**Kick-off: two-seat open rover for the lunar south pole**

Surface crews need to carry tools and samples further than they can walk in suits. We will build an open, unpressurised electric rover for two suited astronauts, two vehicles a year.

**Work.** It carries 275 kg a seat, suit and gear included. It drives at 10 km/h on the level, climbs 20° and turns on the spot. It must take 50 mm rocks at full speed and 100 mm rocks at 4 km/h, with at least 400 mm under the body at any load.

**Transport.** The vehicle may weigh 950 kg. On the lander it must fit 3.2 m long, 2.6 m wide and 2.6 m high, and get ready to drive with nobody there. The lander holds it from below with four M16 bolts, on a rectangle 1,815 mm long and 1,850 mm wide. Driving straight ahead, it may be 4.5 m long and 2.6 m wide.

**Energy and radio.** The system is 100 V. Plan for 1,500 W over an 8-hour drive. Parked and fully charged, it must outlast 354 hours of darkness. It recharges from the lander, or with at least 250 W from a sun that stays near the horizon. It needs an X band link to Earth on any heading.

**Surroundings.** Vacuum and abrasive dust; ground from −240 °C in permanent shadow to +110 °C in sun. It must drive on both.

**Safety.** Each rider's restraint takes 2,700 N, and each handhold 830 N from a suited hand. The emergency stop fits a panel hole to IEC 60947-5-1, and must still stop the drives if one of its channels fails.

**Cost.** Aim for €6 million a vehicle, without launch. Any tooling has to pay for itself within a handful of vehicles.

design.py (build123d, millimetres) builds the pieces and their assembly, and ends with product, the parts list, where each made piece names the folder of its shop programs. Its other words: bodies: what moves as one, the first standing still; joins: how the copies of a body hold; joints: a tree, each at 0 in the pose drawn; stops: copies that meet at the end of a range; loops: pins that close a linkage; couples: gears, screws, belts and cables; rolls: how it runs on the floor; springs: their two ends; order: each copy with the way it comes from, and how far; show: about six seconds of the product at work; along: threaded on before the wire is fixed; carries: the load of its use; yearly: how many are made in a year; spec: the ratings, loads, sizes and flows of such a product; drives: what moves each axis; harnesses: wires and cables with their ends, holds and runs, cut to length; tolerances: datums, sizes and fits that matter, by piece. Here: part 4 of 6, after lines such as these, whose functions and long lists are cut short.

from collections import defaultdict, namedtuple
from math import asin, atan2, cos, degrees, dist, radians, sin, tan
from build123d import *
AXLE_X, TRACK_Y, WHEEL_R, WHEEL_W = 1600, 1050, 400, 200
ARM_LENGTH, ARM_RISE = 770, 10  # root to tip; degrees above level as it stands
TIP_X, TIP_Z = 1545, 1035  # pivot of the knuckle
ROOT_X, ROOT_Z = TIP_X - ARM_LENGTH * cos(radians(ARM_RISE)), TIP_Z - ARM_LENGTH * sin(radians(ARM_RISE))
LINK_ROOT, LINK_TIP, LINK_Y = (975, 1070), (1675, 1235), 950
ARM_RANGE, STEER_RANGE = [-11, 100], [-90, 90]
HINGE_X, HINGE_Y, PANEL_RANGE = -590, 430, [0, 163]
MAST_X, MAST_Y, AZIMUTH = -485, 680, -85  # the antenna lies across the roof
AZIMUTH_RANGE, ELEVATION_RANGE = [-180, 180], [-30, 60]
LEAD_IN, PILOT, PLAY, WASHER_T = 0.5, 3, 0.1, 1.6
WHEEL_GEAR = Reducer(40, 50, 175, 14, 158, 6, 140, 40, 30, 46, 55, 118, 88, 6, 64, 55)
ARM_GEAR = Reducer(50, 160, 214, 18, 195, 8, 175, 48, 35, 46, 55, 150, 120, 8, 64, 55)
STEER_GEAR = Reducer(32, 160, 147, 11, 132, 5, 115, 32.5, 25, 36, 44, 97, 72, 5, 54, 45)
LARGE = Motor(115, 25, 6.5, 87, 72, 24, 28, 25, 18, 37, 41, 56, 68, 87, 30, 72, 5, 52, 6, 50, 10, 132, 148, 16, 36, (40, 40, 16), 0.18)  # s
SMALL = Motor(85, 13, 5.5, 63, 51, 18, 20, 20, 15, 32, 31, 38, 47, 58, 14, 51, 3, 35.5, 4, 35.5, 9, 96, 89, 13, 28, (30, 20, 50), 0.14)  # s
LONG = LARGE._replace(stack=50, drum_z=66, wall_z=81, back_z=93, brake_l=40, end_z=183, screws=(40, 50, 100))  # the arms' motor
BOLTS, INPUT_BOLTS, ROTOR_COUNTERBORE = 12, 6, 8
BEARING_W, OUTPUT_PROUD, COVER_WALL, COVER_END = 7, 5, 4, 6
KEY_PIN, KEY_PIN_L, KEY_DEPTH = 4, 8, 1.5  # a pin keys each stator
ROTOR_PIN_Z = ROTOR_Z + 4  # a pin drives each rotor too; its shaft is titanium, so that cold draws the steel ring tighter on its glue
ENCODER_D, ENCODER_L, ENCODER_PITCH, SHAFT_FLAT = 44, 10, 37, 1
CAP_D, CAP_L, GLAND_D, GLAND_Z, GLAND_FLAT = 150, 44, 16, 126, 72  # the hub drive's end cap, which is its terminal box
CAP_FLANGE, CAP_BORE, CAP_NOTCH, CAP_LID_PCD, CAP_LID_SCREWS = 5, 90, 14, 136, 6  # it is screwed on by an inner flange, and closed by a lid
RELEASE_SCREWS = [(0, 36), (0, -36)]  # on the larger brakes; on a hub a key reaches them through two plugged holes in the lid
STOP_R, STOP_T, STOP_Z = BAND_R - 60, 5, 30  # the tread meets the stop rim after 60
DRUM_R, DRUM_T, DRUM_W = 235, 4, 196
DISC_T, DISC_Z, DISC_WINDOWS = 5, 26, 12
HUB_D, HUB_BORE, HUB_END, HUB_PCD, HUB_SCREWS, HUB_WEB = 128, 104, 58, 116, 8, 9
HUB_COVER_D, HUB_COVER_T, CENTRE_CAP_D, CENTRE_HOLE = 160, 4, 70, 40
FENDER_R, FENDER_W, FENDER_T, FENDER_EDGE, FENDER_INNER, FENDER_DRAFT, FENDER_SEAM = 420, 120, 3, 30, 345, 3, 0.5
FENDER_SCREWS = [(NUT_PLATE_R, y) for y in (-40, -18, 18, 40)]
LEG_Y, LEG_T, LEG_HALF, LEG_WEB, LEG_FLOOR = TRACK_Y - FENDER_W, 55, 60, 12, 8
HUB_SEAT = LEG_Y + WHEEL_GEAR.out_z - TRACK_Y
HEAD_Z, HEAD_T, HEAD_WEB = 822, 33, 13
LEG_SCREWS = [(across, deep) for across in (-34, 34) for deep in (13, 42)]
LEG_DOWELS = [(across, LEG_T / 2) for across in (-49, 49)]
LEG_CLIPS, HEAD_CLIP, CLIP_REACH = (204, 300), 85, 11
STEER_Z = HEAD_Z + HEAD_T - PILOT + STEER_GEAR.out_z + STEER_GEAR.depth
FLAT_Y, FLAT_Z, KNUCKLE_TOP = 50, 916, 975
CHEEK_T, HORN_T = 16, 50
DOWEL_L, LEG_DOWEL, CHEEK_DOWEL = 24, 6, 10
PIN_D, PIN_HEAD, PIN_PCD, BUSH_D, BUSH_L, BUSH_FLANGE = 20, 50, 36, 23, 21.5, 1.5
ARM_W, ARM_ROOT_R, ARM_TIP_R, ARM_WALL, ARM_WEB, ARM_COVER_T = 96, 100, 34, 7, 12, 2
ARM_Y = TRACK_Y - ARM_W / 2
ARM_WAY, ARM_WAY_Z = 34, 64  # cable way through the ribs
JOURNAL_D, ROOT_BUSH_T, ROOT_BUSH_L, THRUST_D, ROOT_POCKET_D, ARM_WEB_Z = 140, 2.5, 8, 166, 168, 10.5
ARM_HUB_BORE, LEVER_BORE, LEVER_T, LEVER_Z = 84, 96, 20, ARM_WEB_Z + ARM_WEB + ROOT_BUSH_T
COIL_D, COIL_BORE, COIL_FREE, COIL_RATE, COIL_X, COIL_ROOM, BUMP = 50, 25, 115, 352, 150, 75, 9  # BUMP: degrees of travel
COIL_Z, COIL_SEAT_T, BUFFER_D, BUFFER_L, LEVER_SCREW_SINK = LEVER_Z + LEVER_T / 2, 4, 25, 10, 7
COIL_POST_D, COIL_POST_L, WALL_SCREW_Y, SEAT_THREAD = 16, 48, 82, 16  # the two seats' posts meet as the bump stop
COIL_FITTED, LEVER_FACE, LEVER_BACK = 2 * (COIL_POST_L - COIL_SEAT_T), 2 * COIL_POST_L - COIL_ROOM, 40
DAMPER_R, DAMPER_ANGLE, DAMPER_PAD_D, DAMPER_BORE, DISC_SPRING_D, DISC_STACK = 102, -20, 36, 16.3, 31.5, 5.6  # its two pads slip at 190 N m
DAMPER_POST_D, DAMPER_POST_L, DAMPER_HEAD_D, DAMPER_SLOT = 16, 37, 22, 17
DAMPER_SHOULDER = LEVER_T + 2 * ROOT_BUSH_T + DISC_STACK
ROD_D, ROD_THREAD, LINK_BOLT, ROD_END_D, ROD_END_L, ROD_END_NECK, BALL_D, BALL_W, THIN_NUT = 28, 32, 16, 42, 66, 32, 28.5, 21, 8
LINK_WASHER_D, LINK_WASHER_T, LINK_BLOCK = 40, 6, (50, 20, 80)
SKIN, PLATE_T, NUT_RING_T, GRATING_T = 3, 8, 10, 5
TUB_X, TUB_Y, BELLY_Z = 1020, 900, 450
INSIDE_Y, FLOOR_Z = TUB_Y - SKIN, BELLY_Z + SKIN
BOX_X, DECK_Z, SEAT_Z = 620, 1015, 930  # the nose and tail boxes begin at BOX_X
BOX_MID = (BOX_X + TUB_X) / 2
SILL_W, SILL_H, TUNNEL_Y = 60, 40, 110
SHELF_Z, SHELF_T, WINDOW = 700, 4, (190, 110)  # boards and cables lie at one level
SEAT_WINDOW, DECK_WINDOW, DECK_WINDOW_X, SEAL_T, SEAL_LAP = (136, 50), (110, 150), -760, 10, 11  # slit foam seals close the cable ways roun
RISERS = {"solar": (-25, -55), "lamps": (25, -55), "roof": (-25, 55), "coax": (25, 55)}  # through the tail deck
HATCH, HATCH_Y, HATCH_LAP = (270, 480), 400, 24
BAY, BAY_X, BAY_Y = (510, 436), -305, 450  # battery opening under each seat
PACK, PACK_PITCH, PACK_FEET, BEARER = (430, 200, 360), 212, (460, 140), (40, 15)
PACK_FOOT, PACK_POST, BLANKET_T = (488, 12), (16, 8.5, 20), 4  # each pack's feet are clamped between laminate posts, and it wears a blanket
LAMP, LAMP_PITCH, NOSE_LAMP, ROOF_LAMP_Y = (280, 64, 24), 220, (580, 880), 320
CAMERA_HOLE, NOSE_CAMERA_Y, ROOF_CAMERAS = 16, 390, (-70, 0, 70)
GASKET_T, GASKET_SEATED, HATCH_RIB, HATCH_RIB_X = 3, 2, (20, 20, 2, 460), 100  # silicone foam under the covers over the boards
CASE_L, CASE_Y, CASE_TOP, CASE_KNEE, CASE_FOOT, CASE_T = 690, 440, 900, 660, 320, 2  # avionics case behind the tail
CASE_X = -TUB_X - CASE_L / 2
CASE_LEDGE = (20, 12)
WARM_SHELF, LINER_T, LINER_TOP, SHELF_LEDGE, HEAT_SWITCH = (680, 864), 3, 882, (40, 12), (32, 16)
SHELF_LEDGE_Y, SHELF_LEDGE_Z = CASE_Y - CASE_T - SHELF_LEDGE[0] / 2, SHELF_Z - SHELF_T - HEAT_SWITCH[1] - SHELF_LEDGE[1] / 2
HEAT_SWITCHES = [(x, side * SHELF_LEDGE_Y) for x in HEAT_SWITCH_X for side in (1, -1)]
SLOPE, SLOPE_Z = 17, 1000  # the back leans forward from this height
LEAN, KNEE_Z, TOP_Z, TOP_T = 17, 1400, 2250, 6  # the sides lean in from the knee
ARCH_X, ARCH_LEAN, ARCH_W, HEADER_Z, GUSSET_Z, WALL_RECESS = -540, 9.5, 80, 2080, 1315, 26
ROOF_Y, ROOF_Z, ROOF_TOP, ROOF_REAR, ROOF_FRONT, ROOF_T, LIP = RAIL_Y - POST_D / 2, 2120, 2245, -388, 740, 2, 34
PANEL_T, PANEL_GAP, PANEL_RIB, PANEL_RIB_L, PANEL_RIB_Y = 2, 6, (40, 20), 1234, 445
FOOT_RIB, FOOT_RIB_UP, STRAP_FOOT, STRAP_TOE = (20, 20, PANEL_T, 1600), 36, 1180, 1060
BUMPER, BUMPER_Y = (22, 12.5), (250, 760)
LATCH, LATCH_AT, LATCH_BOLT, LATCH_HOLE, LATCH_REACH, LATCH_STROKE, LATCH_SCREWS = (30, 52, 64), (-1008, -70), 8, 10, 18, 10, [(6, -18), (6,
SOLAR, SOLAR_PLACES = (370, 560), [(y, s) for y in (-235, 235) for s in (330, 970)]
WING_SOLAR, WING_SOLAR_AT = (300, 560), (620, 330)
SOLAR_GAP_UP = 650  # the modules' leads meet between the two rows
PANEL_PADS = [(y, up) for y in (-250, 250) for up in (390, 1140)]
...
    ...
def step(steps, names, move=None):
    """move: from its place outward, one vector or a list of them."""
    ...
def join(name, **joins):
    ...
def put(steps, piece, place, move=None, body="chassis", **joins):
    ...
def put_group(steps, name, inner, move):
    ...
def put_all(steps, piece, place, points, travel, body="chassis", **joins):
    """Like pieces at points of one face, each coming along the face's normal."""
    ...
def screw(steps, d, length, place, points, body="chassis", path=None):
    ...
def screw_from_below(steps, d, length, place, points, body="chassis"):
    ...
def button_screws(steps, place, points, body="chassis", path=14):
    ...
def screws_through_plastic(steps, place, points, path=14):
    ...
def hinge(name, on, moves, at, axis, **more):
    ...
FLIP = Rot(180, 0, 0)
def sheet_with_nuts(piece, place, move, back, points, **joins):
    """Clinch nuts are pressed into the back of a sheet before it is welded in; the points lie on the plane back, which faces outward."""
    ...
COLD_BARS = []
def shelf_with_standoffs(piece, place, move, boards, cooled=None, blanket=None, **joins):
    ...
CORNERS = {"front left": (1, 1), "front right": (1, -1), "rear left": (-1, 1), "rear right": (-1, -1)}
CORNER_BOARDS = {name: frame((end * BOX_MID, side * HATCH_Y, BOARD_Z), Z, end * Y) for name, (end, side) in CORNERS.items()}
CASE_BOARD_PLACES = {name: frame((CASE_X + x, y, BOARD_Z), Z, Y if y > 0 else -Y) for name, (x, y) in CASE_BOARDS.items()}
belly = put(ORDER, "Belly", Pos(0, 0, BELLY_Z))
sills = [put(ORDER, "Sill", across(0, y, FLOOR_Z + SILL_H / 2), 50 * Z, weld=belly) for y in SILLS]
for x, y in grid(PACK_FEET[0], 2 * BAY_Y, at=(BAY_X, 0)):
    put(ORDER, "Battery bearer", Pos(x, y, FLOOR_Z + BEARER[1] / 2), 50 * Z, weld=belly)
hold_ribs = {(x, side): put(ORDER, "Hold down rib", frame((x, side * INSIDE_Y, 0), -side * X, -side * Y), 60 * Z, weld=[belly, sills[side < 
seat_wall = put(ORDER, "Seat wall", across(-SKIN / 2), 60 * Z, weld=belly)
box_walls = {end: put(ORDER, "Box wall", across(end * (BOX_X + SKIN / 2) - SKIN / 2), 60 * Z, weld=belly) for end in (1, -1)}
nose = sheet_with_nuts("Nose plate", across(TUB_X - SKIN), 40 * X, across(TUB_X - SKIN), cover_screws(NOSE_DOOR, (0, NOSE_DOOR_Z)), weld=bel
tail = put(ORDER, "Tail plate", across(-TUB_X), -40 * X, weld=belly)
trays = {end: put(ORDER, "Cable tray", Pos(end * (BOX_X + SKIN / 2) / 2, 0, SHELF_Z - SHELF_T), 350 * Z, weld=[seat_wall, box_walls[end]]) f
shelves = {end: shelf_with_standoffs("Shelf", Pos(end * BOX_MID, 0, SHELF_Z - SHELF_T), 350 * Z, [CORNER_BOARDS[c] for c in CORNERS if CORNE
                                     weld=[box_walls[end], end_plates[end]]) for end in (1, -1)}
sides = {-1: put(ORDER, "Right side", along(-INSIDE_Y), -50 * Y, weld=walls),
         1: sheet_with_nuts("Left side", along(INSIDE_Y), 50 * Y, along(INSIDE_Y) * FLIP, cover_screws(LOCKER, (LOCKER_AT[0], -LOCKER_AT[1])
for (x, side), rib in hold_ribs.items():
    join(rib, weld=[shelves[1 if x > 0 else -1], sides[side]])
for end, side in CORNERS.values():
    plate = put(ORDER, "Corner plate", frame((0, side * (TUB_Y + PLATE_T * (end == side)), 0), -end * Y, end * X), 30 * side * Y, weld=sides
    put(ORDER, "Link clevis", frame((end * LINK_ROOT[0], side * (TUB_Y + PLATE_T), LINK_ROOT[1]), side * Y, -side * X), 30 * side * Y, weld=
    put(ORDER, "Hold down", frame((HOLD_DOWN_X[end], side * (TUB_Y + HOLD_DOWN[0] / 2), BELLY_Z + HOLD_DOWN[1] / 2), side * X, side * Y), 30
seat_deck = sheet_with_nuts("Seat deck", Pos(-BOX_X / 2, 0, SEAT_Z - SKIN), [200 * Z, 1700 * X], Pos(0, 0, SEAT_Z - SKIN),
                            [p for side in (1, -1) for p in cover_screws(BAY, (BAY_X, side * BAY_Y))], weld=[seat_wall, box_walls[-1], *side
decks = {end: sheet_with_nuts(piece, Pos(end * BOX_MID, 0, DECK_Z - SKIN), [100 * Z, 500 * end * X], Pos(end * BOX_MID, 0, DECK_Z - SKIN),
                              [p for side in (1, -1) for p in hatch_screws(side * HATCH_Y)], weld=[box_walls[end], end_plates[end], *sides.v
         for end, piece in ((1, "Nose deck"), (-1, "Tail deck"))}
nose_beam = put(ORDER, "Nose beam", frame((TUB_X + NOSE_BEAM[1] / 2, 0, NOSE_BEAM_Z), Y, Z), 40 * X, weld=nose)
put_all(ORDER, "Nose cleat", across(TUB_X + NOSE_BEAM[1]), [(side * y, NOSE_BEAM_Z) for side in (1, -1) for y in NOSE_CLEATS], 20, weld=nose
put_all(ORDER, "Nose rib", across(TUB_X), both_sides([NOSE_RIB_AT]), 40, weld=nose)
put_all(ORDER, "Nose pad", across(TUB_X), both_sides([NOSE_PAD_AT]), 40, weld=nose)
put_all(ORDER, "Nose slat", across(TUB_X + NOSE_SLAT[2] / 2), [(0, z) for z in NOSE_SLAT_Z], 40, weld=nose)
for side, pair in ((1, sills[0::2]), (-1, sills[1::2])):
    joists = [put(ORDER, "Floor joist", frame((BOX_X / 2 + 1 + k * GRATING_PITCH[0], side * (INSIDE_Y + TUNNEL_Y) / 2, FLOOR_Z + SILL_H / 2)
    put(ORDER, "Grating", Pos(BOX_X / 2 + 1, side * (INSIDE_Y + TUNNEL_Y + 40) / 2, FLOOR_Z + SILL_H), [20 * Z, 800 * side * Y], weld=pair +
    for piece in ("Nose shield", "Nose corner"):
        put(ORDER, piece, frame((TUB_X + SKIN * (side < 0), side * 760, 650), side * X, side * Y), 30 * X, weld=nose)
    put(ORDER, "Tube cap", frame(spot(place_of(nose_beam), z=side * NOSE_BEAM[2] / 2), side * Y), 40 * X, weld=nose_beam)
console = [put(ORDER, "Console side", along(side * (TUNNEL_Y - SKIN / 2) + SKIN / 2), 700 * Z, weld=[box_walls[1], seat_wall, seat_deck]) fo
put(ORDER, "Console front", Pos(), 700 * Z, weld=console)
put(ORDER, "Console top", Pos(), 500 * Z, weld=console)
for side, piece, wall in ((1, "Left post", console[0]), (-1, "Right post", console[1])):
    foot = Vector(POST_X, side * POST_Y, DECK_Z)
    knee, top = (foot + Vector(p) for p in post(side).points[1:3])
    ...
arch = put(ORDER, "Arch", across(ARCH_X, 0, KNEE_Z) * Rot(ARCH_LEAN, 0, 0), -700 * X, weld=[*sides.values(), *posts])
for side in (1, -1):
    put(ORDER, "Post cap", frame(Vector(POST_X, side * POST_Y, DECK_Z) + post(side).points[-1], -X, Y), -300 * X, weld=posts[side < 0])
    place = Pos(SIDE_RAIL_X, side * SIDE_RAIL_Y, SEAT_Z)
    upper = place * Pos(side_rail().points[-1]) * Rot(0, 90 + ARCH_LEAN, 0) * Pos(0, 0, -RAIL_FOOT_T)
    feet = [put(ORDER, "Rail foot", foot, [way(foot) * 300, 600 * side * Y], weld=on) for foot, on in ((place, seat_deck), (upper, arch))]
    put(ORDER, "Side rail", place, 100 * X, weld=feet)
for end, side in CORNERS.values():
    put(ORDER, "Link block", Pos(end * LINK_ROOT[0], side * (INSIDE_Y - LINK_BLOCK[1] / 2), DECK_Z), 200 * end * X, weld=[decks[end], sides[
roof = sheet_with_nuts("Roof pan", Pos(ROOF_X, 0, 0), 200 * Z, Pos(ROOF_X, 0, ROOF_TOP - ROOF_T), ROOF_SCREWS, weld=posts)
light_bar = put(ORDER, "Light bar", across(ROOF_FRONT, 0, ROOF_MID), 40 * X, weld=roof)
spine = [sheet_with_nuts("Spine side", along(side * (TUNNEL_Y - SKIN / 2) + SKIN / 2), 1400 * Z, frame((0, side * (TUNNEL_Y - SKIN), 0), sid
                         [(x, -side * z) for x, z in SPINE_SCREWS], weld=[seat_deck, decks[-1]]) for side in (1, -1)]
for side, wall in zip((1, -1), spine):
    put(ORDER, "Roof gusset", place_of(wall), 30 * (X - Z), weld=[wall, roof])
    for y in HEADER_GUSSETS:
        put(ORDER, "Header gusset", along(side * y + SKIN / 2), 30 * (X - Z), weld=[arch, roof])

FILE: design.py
BACK = frame((-TUB_X, 0, SLOPE_Z), -X, -Y) * Rot(-SLOPE, 0, 0)  # the plane of the sloping back: y runs up it, z out of it
radiator = put(ORDER, "Radiator wall", frame((back_x(DECK_Z, WALL_RECESS), 0, DECK_Z), way(BACK), -Y), -500 * X, weld=[*sides.values(), decks[-1]])
top_rib = put(ORDER, "Top rib", along(HINGE_BRACKETS[0][0] + BRACKET_FOOT), [-30 * Z + -7 * X, 300 * Y, -200 * Z - 40 * X, 300 * X, 700 * Y], weld=[arch, radiator])
top_plate = put(ORDER, "Top plate", Pos(0, 0, TOP_Z), 40 * Z, weld=[*sides.values(), arch, radiator, top_rib])
spigot = put(ORDER, "Mast spigot", Pos(MAST_X, MAST_Y, TOP_Z + TOP_T), 40 * Z, weld=top_plate)
for side in (1, -1):
    put(ORDER, "Mast gusset", across(MAST_X + side * MAST_GUSSET_X), 60 * Y, weld=[top_plate, sides[1]])
    put(ORDER, "Lifting lug", frame((-460, side * 590, TOP_Z + TOP_T), -Y), 40 * Z, weld=top_plate)
case = sheet_with_nuts("Case", Pos(CASE_X, 0, 0), -40 * X, Pos(CASE_X, 0, CASE_TOP - CASE_T), CASE_SCREWS, weld=tail)
for end, walls in ((1, [case, tail]), (-1, case)):
    put(ORDER, "Case ledge", Pos(CASE_X + end * LEDGE_X, 0, CASE_TOP - CASE_LEDGE[1] / 2), 40 * Z, weld=walls)
for side in (1, -1):
    put(ORDER, "Shelf ledge", Pos(CASE_X, side * SHELF_LEDGE_Y, SHELF_LEDGE_Z), -(CASE_L + 10) * X, weld=case)
put(ORDER, "Case end bar", Pos(END_BAR[0] / 2 - TUB_X - CASE_L, 0, END_BAR_Z), -40 * X, weld=case)

# ---------------------------------------------------------------- electronics, batteries, lamps and controls
for side in (1, -1):
    put_all(ORDER, "Heat switch", Pos(CASE_X, 0, SHELF_LEDGE_Z + SHELF_LEDGE[1] / 2), HEAT_SWITCHES[side < 0::2], [40 * Z, -60 * side * Y, 240 * Z])
case_shelf = shelf_with_standoffs("Case shelf", Pos(CASE_X, 0, SHELF_Z - SHELF_T), [4 * Z, -(CASE_L + 10) * X], CASE_BOARD_PLACES.values(), [CASE_BOARD_PLACES["Drive board"]], Pos(CASE_X, 0, 0))
for side in (1, -1):
    button_screws(ORDER, Pos(CASE_X, 0, SHELF_Z), HEAT_SWITCHES[side < 0::2], path=[40 * Z, -60 * side * Y, 240 * Z])
put(ORDER, "Case end gasket", across(-TUB_X - CASE_L - GASKET_T), -40 * X, glue=case)
steps, face = [], -TUB_X - CASE_L - GASKET_SEATED
case_end = put(steps, "Case end", Pos(face, 0, 0))
put(steps, "Case handle", frame((face - SKIN, 0, 690), -X, Y), -40 * X, weld=case_end)
put_group(ORDER, "case end with its handle", steps, -80 * X)
button_screws(ORDER, frame((face - SKIN, 0, 0), -X, -Y), END_SCREWS)
put_all(ORDER, "Roof grommet", Pos(0, 0, TOP_Z + TOP_T), [PANEL_HOLE, AZIMUTH_HOLE], 20, snap=top_plate)
place = place_of(sides[1]) * MAST_WAY * FLIP
put(ORDER, "Side grommet", place, way(place) * 20, snap=sides[1])
BOARDS, BOXES, PACKS, LAMPS, CAMERAS = {}, defaultdict(list), [], [], []
past_the_lip = lambda y: [100 * Z, 30 * X - 0.2 * y * Y, 280 * Z]
for bar in COLD_BARS:
    place = place_of(bar) * Pos(0, 0, COLD_BAR[2] / 2)
    put(ORDER, "Gap pad", place, past_the_lip(place.position.Y) if bar == COLD_BARS[-1] else [380 * Z, 2000 * X], glue=bar)
for name, place in {**CORNER_BOARDS, **CASE_BOARD_PLACES}.items():
    path = past_the_lip(place.position.Y) if name in CASE_BOARDS else [380 * Z, 2000 * X]
    BOARDS[name] = put(ORDER, name if name in CASE_BOARDS else "Drive board", place, path)
    screw(ORDER, 3, 8, place * Pos(0, 0, BOARD_T), BOARD_HOLES, path=path)
for name, unit in UNITS.items():
    for x, y in unit.places:
        BOXES[name].append(put(ORDER, name, Pos(CASE_X + x, y, SHELF_Z), past_the_lip(y)))
        screw(ORDER, 4, 10, Pos(CASE_X + x, y, SHELF_Z + UNIT_FOOT), unit_screws(unit), path=past_the_lip(y))
for name, (x, y) in TAIL_UNITS.items():
    place, path = Pos(x - BOX_MID, y, SHELF_Z), [100 * Z, -(365 + y) * Y, 240 * Z, 2000 * X]
    BOXES[name].append(put(ORDER, name, place, path))
    screw(ORDER, 4, 10, place * Pos(0, 0, UNIT_FOOT), unit_screws(UNITS[name]), path=path)
umbilical = put(ORDER, "Umbilical socket", frame((-TUB_X, 0, UMBILICAL_Z), -X, Y), -40 * X)
put(ORDER, "Socket nut", across(SKIN - TUB_X, 0, UMBILICAL_Z), [200 * X, HATCH_Y * Y, 130 * Z, 2000 * X])
PACK_STEPS = []  # the packs go in once the wiring is tied down
for y in (side * BAY_Y + k * PACK_PITCH / 2 for side in (1, -1) for k in (side, -side)):
    steps, place, path = [], Pos(BAY_X, y, FLOOR_Z + BEARER[1] + PACK_POST[2]), [570 * Z, 1700 * X]
    PACKS.append(put(steps, "Battery", place))
    put(steps, "Pack blanket", place, 420 * Z, glue=PACKS[-1])
    put(steps, "Pack underblanket", place, -40 * Z, glue=PACKS[-1])
    for face in (place * FLIP, place * Pos(0, 0, PACK_FOOT[1])):
        put_all(steps, "Pack post", face, grid(*PACK_FEET), 420, glue=PACKS[-1])
    put_group(PACK_STEPS, PACKS[-1].lower() + " in its blanket", steps, path)
    put_all(PACK_STEPS, "Pack washer", face * Pos(0, 0, PACK_POST[2]), grid(*PACK_FEET), path)
    pack_screws = screw(PACK_STEPS, 8, 65, face * Pos(0, 0, PACK_POST[2] + WASHER_T), grid(*PACK_FEET), path=path)
for place in [across(TUB_X, *p) for p in NOSE_LAMPS] + [across(ROOF_FRONT + SKIN, side * ROOF_LAMP_Y, ROOF_MID) for side in (1, -1)]:
    LAMPS.append(put(ORDER, "Lamp", place, 40 * X))
    button_screws(ORDER, place * Pos(0, 0, -SKIN) * FLIP, [(side * LAMP_PITCH / 2, 0) for side in (1, -1)])
for place in [across(TUB_X, *p) for p in NOSE_CAMERAS] + [across(ROOF_FRONT + SKIN, y, ROOF_MID) for y in ROOF_CAMERAS]:
    CAMERAS.append(put(ORDER, "Camera", place, 40 * X))
    put(ORDER, "Panel nut", place * Pos(0, 0, -SKIN) * FLIP, [-150 * X, 300 * Z])


def shell_with_inserts(steps, piece, x, z, tongues):
    name = put(steps, piece, Pos(x, 0, z))
    for side in (1, -1):
        put_all(steps, "Heat-set insert", frame((x, side * TONGUE_Y, z + TONGUE_SCREW_Z), side * Y), [(dx, 0) for dx in tongues], 20, press=name)  # melted in
    return name


CONTROL_STEPS = []  # armrest and hood close the console after the wiring
steps, place = [], Pos(ARMREST_X, 0, ARMREST_Z + ARMREST[2])
shell_with_inserts(steps, "Armrest", ARMREST_X, ARMREST_Z, ARMREST_TONGUES)
stick = copy("Hand controller", place * Pos(STICK_X, 0))
step(steps, [stick, copy("T handle", place * Pos(STICK_X, 0))], 40 * Z)
screws_through_plastic(steps, place * Pos(STICK_X, 0, -SHELL) * FLIP, STICK_SCREWS)
stop_button, key_switch = (put(steps, piece, place * Pos(x, 0), 60 * Z) for piece, x in (("Emergency stop button", STOP_X), ("Key switch", KEY_X)))
put_all(steps, "Switch nut", place * Pos(0, 0, -SHELL) * FLIP, [(STOP_X, 0), (KEY_X, 0)], 110)
put_group(CONTROL_STEPS, "armrest", steps, 60 * Z)
steps, place = [], frame((HOOD_X - HOOD[0] / 2, 0, HOOD_Z + DISPLAY_Z), -X, Y)
hood = shell_with_inserts(steps, "Display hood", HOOD_X, HOOD_Z, HOOD_TONGUES)
display = put(steps, "Display", place, -40 * X)
screws_through_plastic(steps, place * Pos(0, 0, -SHELL) * FLIP, DISPLAY_SCREWS, [80 * X, -200 * Z])
put(steps, "Hand hold", across(HOOD_X + HOOD[0] / 2, 0, HOOD_Z + HOOD[2] - 30), 40 * X, glue=hood)
put_group(CONTROL_STEPS, "display hood", steps, 60 * Z)
for side in (1, -1):
    button_screws(CONTROL_STEPS, frame((0, side * TUNNEL_Y, 0), side * Y), [(x, -side * z) for x, z in CONSOLE_SCREWS])
LID_STEPS, AERIALS = [], []
roof_lid = put(LID_STEPS, "Roof lid", Pos(ROOF_X, 0, ROOF_TOP))
for x, y in WHIPS:
    AERIALS.append(put(LID_STEPS, "Whip aerial", Pos(x, y, ROOF_TOP + ROOF_T), 30 * Z))
    put(LID_STEPS, "Panel nut", Pos(x, y, ROOF_TOP) * FLIP, -30 * Z)

# ---------------------------------------------------------------- drives
Drive = namedtuple("Drive", "place motor housing windings brake encoder cover outlet")
MOTORS = {}  # by joint
HUB_LID_STEPS = []  # the leg's wires go bare through the gland, get their housings and are mated in the open cap; then its lid goes on


def build_drive(steps, joint, kind, gear, motor, place, fixed, moving, rating, output=None, leg=None):
    """Housing, bearing and stator; the reducer with its rotor; then brake, encoder and cover."""
    size, rotor_body, back = {LARGE: "Large", LONG: "Long", SMALL: "Small"}[motor], joint + " rotor", way(place)
    stub = "Small" if motor is SMALL else "Large"  # the long motor shares the large one's bearing, encoder and grommet
    level = lambda z: place * Pos(0, 0, z)
    housing = put(steps, f"{kind} housing", place, None, fixed)
    outer, inner = copy(f"{stub} bearing outer ring", level(motor.wall_z), fixed), copy(f"{stub} bearing inner ring", level(motor.wall_z), rotor_body)
    step(steps, [outer, inner], back * -150)
    join(outer, press=housing)
    stator, windings = copy(f"{size} motor stator", place, fixed), copy(f"{size} motor windings", place, fixed)
    step(steps, [stator, windings], back * -130)
    join(stator, press=housing)
    put(steps, "Key pin", place * radial(90, motor.od / 2 - KEY_DEPTH, key_pin_z(motor)), way(place, 0, 40, 0), fixed, press=housing)
    if leg:
        put(steps, "Leg", leg, back * -60, fixed)
    core = []
    flange, shaft_in = copy(f"{kind} reducer output", output or place, moving), copy(f"{kind} reducer input", place, rotor_body)
    reducer = copy(f"{kind} reducer case", place * Rot(0, 0, 180 / BOLTS * (gear is ARM_GEAR)), fixed)
    step(core, [reducer, flange, shaft_in])
    shaft = put(core, f"{size} rotor shaft", place, back * 20, rotor_body, press=inner)
    put(core, "Key pin", place * radial(0, motor.bore / 2 + KEY_DEPTH - KEY_PIN_L, ROTOR_PIN_Z), way(place, 90, 0, 0), rotor_body, press=shaft)
    rotor = put(core, f"{size} motor rotor", place, back * 140, rotor_body, glue=shaft)
    screw(core, 4, motor.screws[0], level(rotor_screw_seat(motor)), circle_of(gear.in_pcd, INPUT_BOLTS), rotor_body)
    put_group(steps, joint + " reducer", core, back * -200)
    length, points = (35, ARM_KEEPERS) if gear is ARM_GEAR else (40 if leg else 20, circle_of(gear.pcd, BOLTS))
    screw_from_below(steps, gear.screw, length, level(-gear.depth - gear.flange), points, fixed)
    put(steps, f"{kind} dust seal", place, back * -20, fixed, press=reducer)
    brake, disc = copy(f"{size} brake", place, fixed), copy(f"{size} brake disc", place, rotor_body)
    step(steps, [brake, disc], back * 60)
    screw(steps, motor.brake_screw, motor.screws[1], level(brake_end(motor)), circle_of(motor.brake_pcd, 3), fixed)
    encoder, magnet = copy(f"{stub} encoder", level(brake_end(motor)), fixed), copy(f"{stub} encoder ring", level(brake_end(motor)), rotor_body)
    step(steps, [encoder, magnet], back * 20)
    join(shaft, glue=[disc, magnet])
    screw(steps, 3, 16, level(brake_end(motor) + ENCODER_L), circle_of(ENCODER_PITCH, 2), fixed)
    cover = put(steps, f"{kind} motor cover", place, back * 100, fixed)
    screw(steps, motor.tie, motor.screws[2], level(motor.back_z + CAP_FLANGE if leg else motor.end_z), circle_of(2 * motor.tie_r, 3), fixed, 110)
    if leg:
        outlet = put(steps, "Cable gland", place * radial(0, GLAND_FLAT, GLAND_Z), way(place, 1, 0, 0) * 20, fixed)
        put(HUB_LID_STEPS, "Hub motor lid", level(motor.end_z - COVER_END), back * 30, fixed)
        screw(HUB_LID_STEPS, 4, 16, level(motor.end_z), circle_of(CAP_LID_PCD, CAP_LID_SCREWS), fixed)
        button_screws(HUB_LID_STEPS, level(motor.end_z), RELEASE_SCREWS, fixed)
    else:
        outlet = put(steps, f"{stub} grommet", level(motor.end_z) * Pos(motor.exit_r, 0), back * 20, fixed, snap=cover)
        put(steps, f"{kind} felt ring", level(output_face(gear) + 13), back * -30, rotor_body, glue=shaft_in)
        put(steps, f"{kind} cable tube", place, back * 280, fixed, glue=cover)
    hinge(rotor_body, fixed, rotor_body, place.position, rating.pop("axis"))
    COUPLES.append({"follows": rotor_body, "drive": joint, "ratio": -gear.ratio, "between": [shaft_in, flange], "unit": True})
    DRIVES.append({"joint": joint, "by": [stator, rotor], "brake": True, **rating})
    MOTORS[joint] = Drive(place, motor, housing, windings, brake, encoder, cover, outlet)
    return housing


def build_wheel(place, body):
    steps, out = [], way(place)
    faces = (place * FLIP, place)
    hub = put(steps, "Wheel hub", place, None, body)
    discs = [put(steps, "Hub disc", face * Pos(0, 0, DISC_Z), out * 120, body, weld=hub) for face in faces]
    drum = put(steps, "Wheel drum", place, out * 160, body, weld=discs)
    combs = []
    for face in faces:
        put(steps, "Stop rim", face * Pos(0, 0, STOP_Z), way(face) * 80, body, weld=drum)
        put(steps, "Spring spacer", face, way(face) * 70, body)
        combs.append(put(steps, "Spring comb", face, way(face) * 70, body))
        for angle in RIVET_ANGLES:
            rivet = face * radial(angle, DRUM_R, RIVET_Z)
            put(steps, "Rivet", rivet, way(rivet) * 15, body)
    tyre = []  # built up from strips on a mandrel, and cured before it is laced
    hoop = layer = put(tyre, "Inner hoop", place, None, body)
    for piece in ("Inner layer", "Middle hoop", "Outer layer", "Outer hoop", "Tread"):
        layer = put(tyre, piece, place, None, body, glue=layer)
        tyre[-1]["in_place"] = "wound"
    put_group(steps, body + " tyre", tyre, out * WHEEL_W)
    for face, comb in zip(faces, combs):
        cables = [copy("Spoke cable", face * Rot(0, 0, angle), body) for angle in SPRING_ANGLES]
        steps.append({"put": cables, "in_place": "threaded"})
        for cable in cables:
            join(cable, glue=[comb, hoop])
    WHEELS.append([body, layer])
    return steps


def clip(piece, place, body):
    name = put(ORDER, piece, place, way(place) * 70, body)
    screw(ORDER, 4, 10, place * Pos(0, 0, 2), [(0, CLIP_REACH)], body)
    return name


CLIPS, ARMS = defaultdict(list), {}  # by corner; clips run from the hub to the arm's root

def build_suspension(joint, beam, hub, arm):
    """Lever, seats and spring go into the arm as one, at full rebound, where a clamp holds the spring 4 short; the damper's post then goes through the lever's slot."""
    steps, out, upright = [], way(beam), way(beam, 0, 1, 0).Z > 0
    place = beam * Pos(0, 0, COIL_Z) * (Pos() if upright else FLIP)
    in_line = lambda y, toward: place * frame((COIL_X, y, 0), toward * Y)
    up = way(place, 0, 1, 0)
    damper = frame(spot(place, *DAMPER_AT) - out * (LEVER_T / 2 + ROOT_BUSH_T), out, up)
    put(ORDER, "Damper pad", damper, out * ARM_W, arm)
    lever_plate = put(steps, "Spring lever", place, None, hub)
    upper = put(steps, "Spring seat", in_line(LEVER_FACE, -1), up * -140, hub)
    screw(steps, 6, 25, in_line(LEVER_BACK - LEVER_SCREW_SINK, 1), [(0, 0)], hub)
    coil = put(steps, "Suspension spring", in_line(COIL_SEAT_T - COIL_ROOM, 1), up * -140, arm)
    lower = put(steps, "Spring seat", in_line(-COIL_ROOM, 1), up * -60, arm)
    put_group(ORDER, joint + " spring", steps, out * ARM_W)
    screw(ORDER, 8, 55, beam * Pos(0, 0, LEVER_Z + LEVER_T), circle_of(ARM_GEAR.out_pcd, BOLTS), hub)
    screw(ORDER, 6, 20, in_line(-WALL_SCREW_Y, -1), [(0, 0)], arm)
    buffer = put(ORDER, "Rebound buffer", in_line(COIL_ROOM, -1), out * ARM_W, arm)
    screw(ORDER, 6, 12, in_line(WALL_SCREW_Y, 1), [(0, 0)], arm)
    put(ORDER, "Damper pad", damper * Pos(0, 0, ROOT_BUSH_T + LEVER_T), out * ARM_W, arm)
    put(ORDER, "Damper disc springs", damper * Pos(0, 0, DAMPER_SHOULDER - DISC_STACK), out * ARM_W, arm)
    put(ORDER, "Damper post", damper, out * (ARM_W + 10), arm)
    screw(ORDER, 8, 50, damper * Pos(0, 0, DAMPER_POST_L), [(0, 0)], arm)
    COILS.append({"copy": coil, "from": [arm, numbers(place_of(coil).position)], "to": [hub, numbers(spot(place_of(coil), z=COIL_FITTED))]})
    STOPS.extend([{"joint": joint, "at": -BUMP, "between": [lever_plate, buffer]}, {"joint": joint, "at": 0, "between": [upper, lower]}])


def build_corner(name, end, side):
    arm_hub, arm, knuckle, link, leg, wheel = (f"{name} {part}" for part in ("arm hub", "arm", "knuckle", "link", "leg", "wheel"))
    steering, out, away, lift = f"{name} steering", side * Y, end * X, -end * Y
    at = lambda x, y, z: Vector(end * x, side * y, z)
    reach = at(TIP_X, 0, TIP_Z) - at(ROOT_X, 0, ROOT_Z)
    hinge(arm, "chassis", arm_hub, at(ROOT_X, TRACK_Y, ROOT_Z), lift, range=[angle + BUMP for angle in ARM_RANGE], after={f"{name} suspension": -BUMP})  # a lifted limb hangs on its buffer
    hinge(f"{name} suspension", arm_hub, arm, at(ROOT_X, TRACK_Y, ROOT_Z), lift, range=[-BUMP, 0], after={arm: BUMP})
    hinge(knuckle, arm, knuckle, at(TIP_X, TRACK_Y, TIP_Z), lift)
    hinge(link, "chassis", link, at(LINK_ROOT[0], LINK_Y, LINK_ROOT[1]), lift)
    hinge(steering, knuckle, leg, at(AXLE_X, TRACK_Y, HEAD_Z + HEAD_T), Z, range=STEER_RANGE)
    hinge(wheel, leg, wheel, at(AXLE_X, TRACK_Y + HUB_SEAT, WHEEL_R), Y)
    LOOPS.append({"between": [link, knuckle], "at": numbers(at(LINK_TIP[0], LINK_Y, LINK_TIP[1])), "axis": numbers(lift)})

    # arm drive and arm
    steps, root = [], frame(at(ROOT_X, ARM_DRIVE_Y, ROOT_Z), -out, -Z)
    housing = build_drive(steps, arm, "Arm", ARM_GEAR, LONG, root, "chassis", arm_hub, dict(axis=lift, rated=611, peak=1530, speed=5), frame(root.position, -out, reach))
    nut_ring, to_hatch = frame(at(ROOT_X, INSIDE_Y, ROOT_Z), -out, -Z), [away * 33 - 70 * Z, out * -200, 40 * Z, out * -200, 280 * Z, 2000 * X]
    put(ORDER, "Nut ring", nut_ring, [out * -8, *to_hatch])
    screw(ORDER, 8, 20, nut_ring * Pos(0, 0, NUT_RING_T), ARM_KEEPERS, path=[out * -22, *to_hatch])
    put_group(ORDER, arm + " drive", steps, out * 220)
    screw_from_below(ORDER, 8, 100, root * Pos(0, 0, -ARM_GEAR.depth - ARM_GEAR.flange), ARM_BOLTS)
    put(ORDER, "Root shroud", frame(at(ROOT_X, ARM_Y - 2, ROOT_Z), -out), out * 70, glue=housing)
    steps, beam = [], frame(at(ROOT_X, ARM_Y, ROOT_Z), out, reach)
    ARMS[name] = put(steps, "Arm", beam, None, arm)
    for face in (beam * FLIP, beam * Pos(0, 0, ARM_W)):
        put(steps, "Pivot bush", face * Pos(ARM_LENGTH, 0), way(face) * 30, arm, press=ARMS[name])
    for face in (beam * Pos(0, 0, ARM_WEB_Z) * FLIP, beam * Pos(0, 0, ARM_WEB_Z + ARM_WEB)):
        put(steps, "Root bush", face, way(face) * ARM_W, arm, press=ARMS[name])
    put(ORDER, "Arm hub", beam, out * 30, arm_hub)
    put_group(ORDER, arm + " beam", steps, out * 50)
    build_suspension(f"{name} suspension", beam, arm_hub, arm)

    # steering unit between horn and cheek, with the leg's head on its output
    steps, king = [], frame(at(AXLE_X, TRACK_Y, STEER_Z), Z, -away)
    housing = build_drive(steps, steering, "Steering", STEER_GEAR, SMALL, king, knuckle, leg, dict(axis=Z, rated=134, peak=370, speed=30))
    head = frame(at(AXLE_X, TRACK_Y, HEAD_Z + HEAD_T), -Z, -out)
    leg_head = put(steps, "Leg head", head, -20 * Z, leg)
    screw(steps, 5, 20, head * Pos(0, 0, HEAD_WEB), circle_of(STEER_GEAR.out_pcd, BOLTS), leg)
    plates = [frame(at(TIP_X, TRACK_Y + k * FLAT_Y, TIP_Z), out * k, away) for k in (-1, 1)]
    for plate, piece in zip(plates, ("Horn", "Mirrored cheek") if end == side else ("Mirrored horn", "Cheek")):
        hand = way(plate, 0, 1, 0).Z
        put_all(steps, "Cheek dowel", plate * Pos(0, 0, -DOWEL_L / 2), [(x, y * hand) for x, y in PLATE_DOWELS], 20, knuckle, press=housing)
        put(steps, piece, plate, way(plate) * 40, knuckle)
        screw(steps, 8, 25, plate * Pos(0, 0, SCREW_SEAT), [(x, y * hand) for x, y in PLATE_SCREWS], knuckle)
    put_group(ORDER, steering + " unit", steps, away * 150)
    for plate in plates:
        put(ORDER, "Pivot pin", plate * Pos(0, 0, CHEEK_T), way(plate) * 80, knuckle)
        screw(ORDER, 5, 12, plate * Pos(0, 0, CHEEK_T + 4), circle_of(PIN_PCD, 3), knuckle, [way(plate) * 80, away * 600])

    # link
    ends = [at(x, LINK_Y, z) for x, z in (LINK_ROOT, LINK_TIP)]
    steps, line = [], (ends[1] - ends[0]).normalized()
    middle = (ends[0] + ends[1]) / 2
    put(steps, "Link rod", frame(middle, line, out), None, link)
    for point, inward, body in zip(ends, (line, -line), ("chassis", knuckle)):
        put(steps, "Jam nut", frame(middle - inward * ROD_LENGTH / 2, -inward, inward.cross(out)), inward * -20, link)
        step(steps, [copy("Rod end", frame(point, out, inward), link), copy("Rod end ball", frame(point, out, inward), body)], inward * -40)
    put_group(ORDER, link + " with its ends", steps, 120 * Z)
    for point, head_y, nut_y, length, body in ((LINK_ROOT, TUB_Y + PLATE_T + CLEVIS_T, INSIDE_Y - LINK_BLOCK[1], 130, "chassis"), (LINK_TIP, TRACK_Y - FLAT_Y - HORN_BOSS, TRACK_Y - FLAT_Y, 100, knuckle)):
        toward = out if head_y > nut_y else -out
        for k in (1, -1):
            put(ORDER, "Link washer", frame(at(point[0], LINK_Y + k * BALL_W / 2, point[1]), out * k), 60 * Z, body)
        screw(ORDER, LINK_BOLT, length, frame(at(point[0], head_y, point[1]), toward), [(0, 0)], body)
        put(ORDER, "Lock nut", frame(at(point[0], nut_y, point[1]), -toward), toward * -30, body)

    # leg with the hub drive, fender and wheel
    head_clip = clip("Leg clip", head * Pos(HEAD_CLIP, 0, HEAD_WEB), leg)
    steps, upright = [], frame(at(AXLE_X, LEG_Y, WHEEL_R), -out, Z)
    build_drive(steps, wheel, "Hub", WHEEL_GEAR, LARGE, upright * Pos(0, 0, WHEEL_GEAR.depth), leg, wheel, dict(axis=Y, rated=137, peak=400, speed=400), leg=upright)
    top = frame(at(AXLE_X, LEG_Y, HEAD_Z), Z, -out)
    put_all(steps, "Leg dowel", top * Pos(0, 0, -DOWEL_L / 2), [p[::-1] for p in LEG_DOWELS], 20, leg, press=f"Leg-{len(PLACES['Leg'])}")
    put_group(ORDER, wheel + " drive", steps, -40 * Z)
    screw(ORDER, 10, 50, top * Pos(0, 0, HEAD_T), [p[::-1] for p in LEG_SCREWS], leg)
    CLIPS[name] += [clip("Leg clip", upright * Pos(x, 0, LEG_T), leg) for x in LEG_CLIPS] + [head_clip]
    CLIPS[name] += [clip(size, beam * Pos(x, 0, ARM_WAY_Z), arm) for size, x in zip(("Leg clip", "Arm clip", "Arm clip"), ARM_CLIPS[::-1])]
    axle = frame(at(AXLE_X, TRACK_Y, WHEEL_R), out, Z)
    fender = put(ORDER, "Inner fender", axle * FLIP, out * 200, leg)
    put(ORDER, "Fender nut plate", axle * Pos(0, 0, FENDER_T - FENDER_W), out * 200, leg, glue=fender)
    put_all(ORDER, "Fender screw M6x20, nylon patch", upright * Pos(0, 0, LEG_FLOOR), FENDER_SCREWS, [out * -75, away * 600], leg)
    strap = put(ORDER, "Fender strap", axle, out * 100, leg, glue=fender)
    put_group(ORDER, wheel + " laced", build_wheel(axle, wheel), out * 250)
    screw(ORDER, 6, 20, axle * Pos(0, 0, HUB_SEAT + HUB_WEB), circle_of(WHEEL_GEAR.out_pcd, BOLTS), wheel)
    hub_cover = put(ORDER, "Hub cover", axle * Pos(0, 0, HUB_END), out * 60, wheel)
    screw(ORDER, 5, 12, axle * Pos(0, 0, HUB_END + HUB_COVER_T), circle_of(HUB_PCD, HUB_SCREWS), wheel)
    put(ORDER, "Centre cap", axle * Pos(0, 0, HUB_END + HUB_COVER_T), out * 60, wheel, glue=hub_cover)
    put(ORDER, "Outer fender", axle, out * 130, leg, glue=strap)


for corner, signs in CORNERS.items():
    build_corner(corner, *signs)

# ---------------------------------------------------------------- rear panel and antenna
SERVOS = {}  # by joint


def bolt_down(joint, body, steps=ORDER, t=YOKE_BACK, length=25):
    screw_from_below(steps, 6, length, place_of(SERVOS[joint]) * Pos(0, 0, -t), circle_of(SERVO_PCD, 4, 0), body)


def actuator(steps, joint, place, on, moves, move, span, piece="Pointing actuator", rated=52, peak=120, speed=20, **more):
    SERVOS[joint], output = copy(piece, place, on), copy(piece + " output", place * Rot(0, 0, OUTPUT_TURN[joint]), moves)
    step(steps, [SERVOS[joint], output], move)
    hinge(joint, on, moves, spot(place, z=SERVO_L), way(place), range=span, **more)
    DRIVES.append({"joint": joint, "by": [SERVOS[joint], output], "rated": rated, "peak": peak, "speed": speed, "brake": True})
    return place_of(output) * Pos(0, 0, SERVO_L + SERVO_OUT)


def bracket(piece, foot, body="chassis"):
    name = put(ORDER, piece, foot * Pos(-BRACKET_FOOT, 0), 40 * Z, body)
    t = YOKE_SOLE if piece == "Actuator bracket" else BRACKET_T
    screw(ORDER, 6, t + (TOP_T if body == "chassis" else SERVO_OUT), foot * Pos(0, 0, t), circle_of(SERVO_OUT_PCD, 4), body)
    return name


place = Pos(*LATCH_AT, DECK_Z - SKIN)
latch, latch_bolt = copy("Panel latch", place), copy("Latch bolt", place, "latch bolt")
step(ORDER, [latch, latch_bolt], [-100 * Z, 180 * X, -330 * Y, 220 * Z, 2000 * X])
button_screws(ORDER, place * Pos(0, 0, SKIN), LATCH_SCREWS, path=[20 * Z, -100 * X])
JOINTS.append({"name": "panel latch", "type": "slide", "on": "chassis", "moves": "latch bolt", "at": numbers(place.position), "axis": [0, 0, -1], "range": [0, LATCH_STROKE]})
STOPS.extend({"joint": "panel latch", "at": at, "between": [latch_bolt, latch]} for at in (0, LATCH_STROKE))
DRIVES.append({"joint": "panel latch", "by": [latch, latch_bolt], "rated": 10, "peak": 25, "speed": 100})
OUTPUT_TURN = {"rear panel": SLOPE, "antenna azimuth": AZIMUTH + 90, "antenna elevation": -90}
for k, (y, side) in enumerate(HINGE_BRACKETS):
    bracket("Hinge bracket" if k else "Actuator bracket", frame((HINGE_X, y + side * BRACKET_FOOT, TOP_Z + TOP_T), Z, side * Y))
flange = actuator(ORDER, "rear panel", frame((HINGE_X, HINGE_BRACKETS[0][0], HINGE_Z), Y), "chassis", "panel", 120 * Z, PANEL_RANGE, "Panel actuator", 140, 229, 2,
                  after={"panel latch": LATCH_STROKE})
bolt_down("rear panel", "chassis")
steps, skin = [], BACK * Pos(0, 0, PANEL_GAP)
panel = put(steps, "Rear panel", skin, None, "panel")
put_all(steps, "Panel pad", skin * Pos(0, 0, PANEL_T), PANEL_PADS, 20, "panel", weld=panel)
straps = {}
for y in (0, HINGE_Y, -HINGE_Y):
    straps[y] = put(steps, "Hinge strap" if y else "Drive strap", frame((HINGE_X, y, HINGE_Z), Y, way(BACK)), way(skin) * 90 if y else way(skin, 0, 250, 0), "panel", weld=panel)
foot_rib = put(steps, "Foot rib", frame(spot(skin, 0, FOOT_RIB_UP, -FOOT_RIB[0] / 2), Y, way(BACK)), way(skin) * -30, "panel", weld=panel)
panel_ribs = {}
for y, on in (((DRIVE_STRAP_T + PANEL_RIB[0]) / 2, [panel, foot_rib, straps[0]]), (PANEL_RIB_Y, [panel, foot_rib])):
    for side in (1, -1):
        panel_ribs[side * y] = put(steps, "Panel rib", skin * Pos(side * y, FOOT_RIB_UP + (FOOT_RIB[1] + PANEL_RIB_L) / 2, -PANEL_RIB[1] / 2) * Rot(90, 0, 0), way(skin) * -30, "panel", weld=on)
for side in (1, -1):
    put(steps, "Hinge bush", frame((HINGE_X, side * (HINGE_Y + BRACKET_T / 2), HINGE_Z), side * Y), 15 * side * Y, "panel", press=straps[side * HINGE_Y])
MODULES = [put(steps, piece, skin * Pos(*at) * (FLIP if at[1] > SOLAR_GAP_UP else Rot(0, 180, 0)), way(skin) * -30, "panel", glue=panel)
           for piece, at in [("Solar module", at) for at in SOLAR_PLACES] + [("Narrow solar module", (side * WING_SOLAR_AT[0], WING_SOLAR_AT[1])) for side in (-1, 1)]]
PANEL_STEPS = steps
put_all(ORDER, "Panel bumper", BACK * Pos(0, FOOT_RIB_UP, -WALL_RECESS), both_sides([(y, 0) for y in BUMPER_Y]), 40, glue=radiator)
put_group(ORDER, "rear panel with cells", steps, way(BACK) * 150)
ORDER[-1]["aside"] = {latch_bolt: [0, 0, -LATCH_STROKE]}
solar_grommet = put(ORDER, "Small grommet", Pos(*SOLAR_HOLE, TOP_Z + TOP_T), 20 * Z, snap=top_plate)
screw(ORDER, 6, 20, flange * Pos(0, 0, DRIVE_STRAP_T), circle_of(SERVO_OUT_PCD, 4), "panel")
for y, side in HINGE_BRACKETS[1:]:
    put(ORDER, "Shoulder screw", frame((HINGE_X, y - side * BRACKET_T, HINGE_Z), -side * Y), -30 * side * Y)
    put(ORDER, "Hinge jam nut", frame((HINGE_X, y, HINGE_Z), side * Y), 20 * side * Y)

steps = []
put(steps, "Antenna mast", place_of(spigot))
flange = actuator(steps, "antenna azimuth", frame((MAST_X, MAST_Y, TOP_Z + TOP_T + MAST_L), Z, -Y), "chassis", "yoke", 40 * Z, AZIMUTH_RANGE)

bolt_down("antenna azimuth", "chassis", steps, BRACKET_T, 16)
put_group(ORDER, "mast with its actuator", steps, 50 * Z)
for angle in MAST_SCREWS:
    button_screws(ORDER, place_of(spigot) * radial(angle, MAST_D / 2, MAST_SPIGOT_L / 2), [(0, 0)])
yoke = bracket("Actuator bracket", flange, "yoke")
steps, boom = [], way(flange, 1, 0, 0)
flange = actuator(steps, "antenna elevation", frame(spot(flange, -BRACKET_FOOT, 0, SERVO_AXIS), boom, boom.cross(Z)), "yoke", "antenna", None, ELEVATION_RANGE)
antenna_root = put(steps, "Antenna root", flange, boom * 30, "antenna")
screw(steps, 6, 16, flange * Pos(0, 0, BRACKET_T), circle_of(SERVO_OUT_PCD, 4), "antenna")
dish = frame(spot(flange, z=ANTENNA_ROOT_T + ANTENNA[0] / 2), boom.cross(Z), boom) * Pos(0, 0, -ANTENNA[2] / 2)
antenna_tray = put(steps, "Antenna tray", dish, boom * 30, "antenna")
screw_from_below(steps, 6, 25, flange, [(x, 0) for x in ANTENNA_SCREWS], "antenna")
put(steps, "Antenna array", dish, way(dish) * -30, "antenna", glue=antenna_tray)
front_end = put(steps, "Antenna front end", dish * Pos(*ANTENNA_FEED, ANTENNA_FLOOR), way(dish) * 50, "antenna", glue=antenna_tray)
put_group(ORDER, "antenna with its actuator", steps, 120 * Z)
bolt_down("antenna elevation", "yoke")

# ================================================================ wiring
# Rails
#   VPACK  100 V, 28 A   four packs of 27 cells in series, 81 V empty and 113 V full, in parallel, each with a 15 A fuse at both ends of its lead; charged from the umbilical socket, or by two 68 V solar strings through the regulator
#   VBUS   100 V, 25 A   VPACK through the 30 A main fuse and the contactor; a 15 A fuse for each of the five drive boards and for the braking resistor
#   +28V   28 V, 10 A    converter; control board, computers, radio, display, lamps, latch, heater, contactor coil
#   +24V                 two 1.67 A converters on each drive board: 0.9 A for the wheel's brake, gate drivers, encoders and logic, 1.1 A for the other two brakes
# Drivers and inputs
#   wheel, steering and arm motors, brakes, encoders, Pt1000    axes 1, 2, 3 of the corner's drive board    limb, knuckle and hub harnesses
#   panel, azimuth and elevation actuators                      axes 1, 2, 3 of the fifth drive board       roof drives harness
#   hand controller, display, stop button                       control board J4                            console harness
#   key's drive contact, umbilical's bridge                     control board J3                            bus harness
#   lamps; panel latch and its switch                           control board J5                            lamp harness
#   survival heater                                             control board J2                            host harness
#   braking resistor, switched on above 119 V                   power board J2                              drive supply harness
#   cameras; aerials and antenna                                computers; radio                            coax harness
#   Phase currents, rated and peak: wheel 11.6 and 34 A, on two wires and two 20 A contacts a phase; steering 1.5 and 4.2 A; arm 3 and 7.5 A.
#   The controllers share out 25 A at most, derate a drive by its Pt1000, and warm a cold one with a standing current in its windings.
#   Key switch (park or drive) or umbilical closes the packs' WAKE loop; with it open, each pack opens its own contactor. With it closed, the rover sleeps with VBUS off.
#   Gates on the control board let precharge, contactor and RUN loop close only with the key at drive and the umbilical out: its plug bridges TETHER to GND.
#   The hand controller counts only while its trigger is held. A diode keeps the packs' voltage off the umbilical socket.
#   One channel of the stop button breaks the contactor's coil and the precharge; the other breaks the RUN loop, which blocks every bridge and drops every brake.
HARNESSES, MOUNTS, KEYED = [], {}, "coloured sleeve, and the length of its branch"
THROUGH_HATCH = {end: [(end * BOX_MID, HATCH_Y, 820), (end * BOX_MID, HATCH_Y, 1100), (1200, HATCH_Y, 1100)] for end in (1, -1)}
REACHED_BY = {  # the openings through which a hand reaches the closed spaces
    shelves[1]: THROUGH_HATCH[1], nose: THROUGH_HATCH[1], shelves[-1]: THROUGH_HATCH[-1], tail: THROUGH_HATCH[-1],
    trays[1]: [(ARMREST_X, 0, 800), (ARMREST_X, 0, 1700), (ARMREST_X, 1200, 1700)],
    trays[-1]: [(BAY_X, 0, 890), (BAY_X, BAY_Y, 890), (BAY_X, BAY_Y, 1100), (1200, BAY_Y, 1100)],
    seat_wall: [(-70, BAY_Y, 900), (-70, BAY_Y, 1100), (1200, BAY_Y, 1100)],
    **dict.fromkeys(console, [(290, 0, 1220), (ARMREST_X, 0, 1200), (ARMREST_X, 0, 1700), (ARMREST_X, 1200, 1700)]),
    top_plate: [(-500, 400, 1900), (1200, 400, 1900)],
    **dict.fromkeys(spine, [(-560, 0, 1500), (-250, 0, 1500), (-250, 1200, 1500)]),
}
CUT_LENGTHS = {  # free lengths of the curved spans, in the order of the runs
    **{f"{corner} limb".capitalize(): ([290, 275, 215, 135] if end == side else [130, 160, 215, 290]) + [115, 75, 65, 285, 860, 52, 56, 48] for corner, (end, side) in CORNERS.items()},
    **{f"{corner} knuckle".capitalize(): [180, 240, 555, 57, 55, 42, 271, 52, 56, 48, 65, 67] for corner in CORNERS},
    **{f"{corner} hub".capitalize(): [44, 150, 135, 39, 50] for corner in CORNERS},
    "Battery": [245, 210, 450, 280, 275, 330, 305, 300, 185, 135, 160],
    "Drive supply": [195, 220, 335, 150, 235, 330, 350, 330, 225, 150, 540, 210],
    "Bus": [66, 275, 320, 335, 170, 270, 170, 355, 320, 320, 195, 375, 315, 310, 450, 290, 290, 300, 300, 175, 135],
    "Console": [145, 270, 135, 520, 285, 230, 220],
    "Lamp": [105, 215, 670, 425, 275, 245, 270, 245, 275, 225, 215, 225, 265],
    "Solar": [165, 225, 630, 375, 95, 315, 62],
    "Rear panel": [62, 135, 150, 85, 99, 98, 103, 99, 85, 140, 150, 150, 150, 125, 135],
    "Roof drives": [110, 220, 625, 375, 585, 425, 145, 85, 245, 260, 62, 135, 125, 110, 215, 205, 205],
    "Coax": [325, 310, 300, 310, 320, 380, 400, 420, 205, 655, 425, 380, 200, 485, 200, 260, 235, 235, 350, 205, 165, 375, 630, 445],
    "Host": [120, 130, 85, 95, 180],
    "Radio link": [185],
    "Computer link": [195],
    "Converter": [145, 110, 145, 100, 100, 195],
    "Contactor": [215, 205],
}


class Harness:
    def __init__(self, name, cover="braid"):
        self.ends, self.holds, self.runs, self.wires, self.cables, self.nets = {}, {}, [], [], [], {}
        self.name, self.cover, self.lengths = name, cover, iter(CUT_LENGTHS.get(name, ()))
        HARNESSES.append({"name": name, "ends": self.ends, "holds": self.holds, "runs": self.runs, "wires": self.wires, "cables": self.cables})

    def plug(self, board, socket):
        sockets, key = SOCKETS[BOARDS[board].rpartition("-")[0]], f"{board} {socket}".lower()
        self.ends[key] = {"board": BOARDS[board], "ref": f"J{list(sockets).index(socket) + 1}", "keyed": KEYED}
        self.nets[key] = sockets[socket].nets
        return key

    def end(self, key, on, by, at, out, row=(0, 1, 0)):
        """at, out and row in the coordinates of the piece."""
        place = place_of(on)
        self.ends[key] = {"on": on, "by": by, "at": numbers(spot(place, *at)), "out": numbers(way(place, *out)), "row": numbers(way(place, *row))}
        return key

    def inline(self, key, nets, by, body, at, out, row, mates):
        """One half of a free pair of plugs; its housing goes on after threading."""
        self.ends[key] = {"by": by, "body": body, "at": numbers(at), "out": numbers(out), "row": numbers(row), "fitted_in_place": True, "mates": f"{mates.name}.{key}"}
        self.nets[key] = nets
        return key

    def hold(self, at, along, **how):
        key = f"hold {len(self.holds) + 1}"
        self.holds[key] = {**how, "at": numbers(at), "along": numbers(along)}
        return key

    def clip(self, name, bundle):
        return self.hold(spot(place_of(name), z=clip_height(bundle)), way(place_of(name), 1, 0, 0), by=name)

    def tie(self, on, at, along=X, normal=Z, move=None):
        """Bonds a tie mount to a face of the copy."""
        mount = copy("Tie mount", frame(at, normal, along), next(body for body, names in BODIES.items() if on in names))
        join(mount, glue=on)
        points = [Vector(at), Vector(at) + normal * 50]
        points += [Vector(x, y if points[0].Y > 0 else -y, z) for x, y, z in REACHED_BY.get(on, ())]
        MOUNTS[mount] = move or [b - a for a, b in zip(points, points[1:])]
        return self.hold(Vector(at) + normal * TIE_HEIGHT, along.normalized(), tie=mount)

    def lane(self, y, end):
        """Ties along the shelves and trays, from the tail to the station at end."""
        return [self.tie(on, (x, y, SHELF_Z)) for x, on in STATIONS if x <= end]

    def riser(self, name):
        """Through the deck's seal, and up one side of the spine."""
        x, y = RISERS[name]
        side = 1 if y > 0 else -1
        ties = [self.tie(spine[side < 0], (back_x(z) + 230 + x, side * (TUNNEL_Y - SKIN), z), way(BACK, 0, 1, 0), -side * Y) for z in range(1190, 2000, 250)]
        return [(DECK_WINDOW_X + x, y, DECK_Z + z) for z in (-60, SEAL_T / 2, 40)] + ties

    def span(self, *stops):
        """A bundle lies straight between two holds in line."""
        if all(isinstance(stop, str) and stop in self.holds for stop in stops):
            a, b = (self.holds[stop] for stop in stops)
            line = Vector(b["at"]) - Vector(a["at"])
            if all(line.cross(Vector(hold["along"])).length < 1 for hold in (a, b)):
                return round(line.length + 1)
        return next(self.lengths, 0)

    def run(self, *stops, cover=True):
        via = [stops[0]]
        for before, stop in zip(stops, stops[1:]):
            if isinstance(before, str):
                via.append(self.span(before, stop))
            via.append(stop if isinstance(stop, str) else numbers(stop))
        cover = self.cover if cover is True else cover
        self.runs.append({"via": via, "cover": cover} if cover else via)

    def threaded(self, plug):
        """The wires are threaded bare, and get their housing at the board."""
        self.ends[plug]["fitted_in_place"] = True

    def net(self, a, i, b, j):
        return ">".join(dict.fromkeys(self.nets[end][pin - 1] for end, pin in ((a, i), (b, j)) if end in self.nets))

    def wire(self, a, b, size, amps, **pins):
        """pins: by colour, the pin at each end."""
        self.wires += [[self.net(a, i, b, j), f"{a}.{i}", f"{b}.{j}", f"AWG{size} {colour} PTFE flex", amps] for colour, (i, j) in pins.items()]

    def cable(self, a, b, kind, amps=0.05, **pins):
        """pins: by colour, the pin at each end, and the core's current if it differs."""
        cores = [[self.net(a, i, b, j), str(i), str(j), colour, *(own or [amps])] for colour, (i, j, *own) in pins.items()]
        self.cables.append({"kind": kind[0], "d": kind[1], "from": a, "to": b, **({"cores": cores} if cores else {"amps": amps})})


ENCODER_CABLE, DATA_CABLE, PAIR = ("4x0.08 twisted pairs, screened PTFE robot cable", 2.4), ("4x0.25 twisted pairs, screened PTFE cable", 3.8), ("2x0.25 twisted pair, screened PTFE cable", 3)
BRAKE_CABLE, ACTUATOR_CABLE, LAMP_CABLE = ("2x0.14 PTFE robot cable", 2), ("5x0.25 PTFE robot cable", 3.4), ("2x0.34 PTFE cable", 3.2)
MOTOR_CABLES = {LONG: ("5x0.5 PTFE robot cable", 4), SMALL: ("5x0.34 PTFE robot cable", 3.4)}
SIGNAL_CABLE, SENSOR_CABLE, PANEL_CABLE = ("8x0.14 twisted pairs, screened PTFE robot cable", 3.8), ("6x0.08 twisted pairs, screened PTFE robot cable", 2.7), ("3x1.3 thin-wall PTFE cable", 4.4)
STICK_CABLE = ("6x0.14 twisted pairs, screened PTFE cable", 3.8)
COAX, ANTENNA_COAX, ETHERNET = ("RG178 coax, torsion grade", 1.8), ("RG316 coax, torsion grade", 2.5), ("Cat6 PTFE cable", 5)
STATIONS = [(-985, shelves[-1]), (-700, shelves[-1]), (-450, trays[-1]), (-200, trays[-1]), (60, trays[1]), (380, trays[1]), (680, shelves[1]), (880, shelves[1])]
LOW, HIGH = SHELF_Z + TIE_HEIGHT + 4, SHELF_Z + 45  # a branch crosses other lanes at HIGH
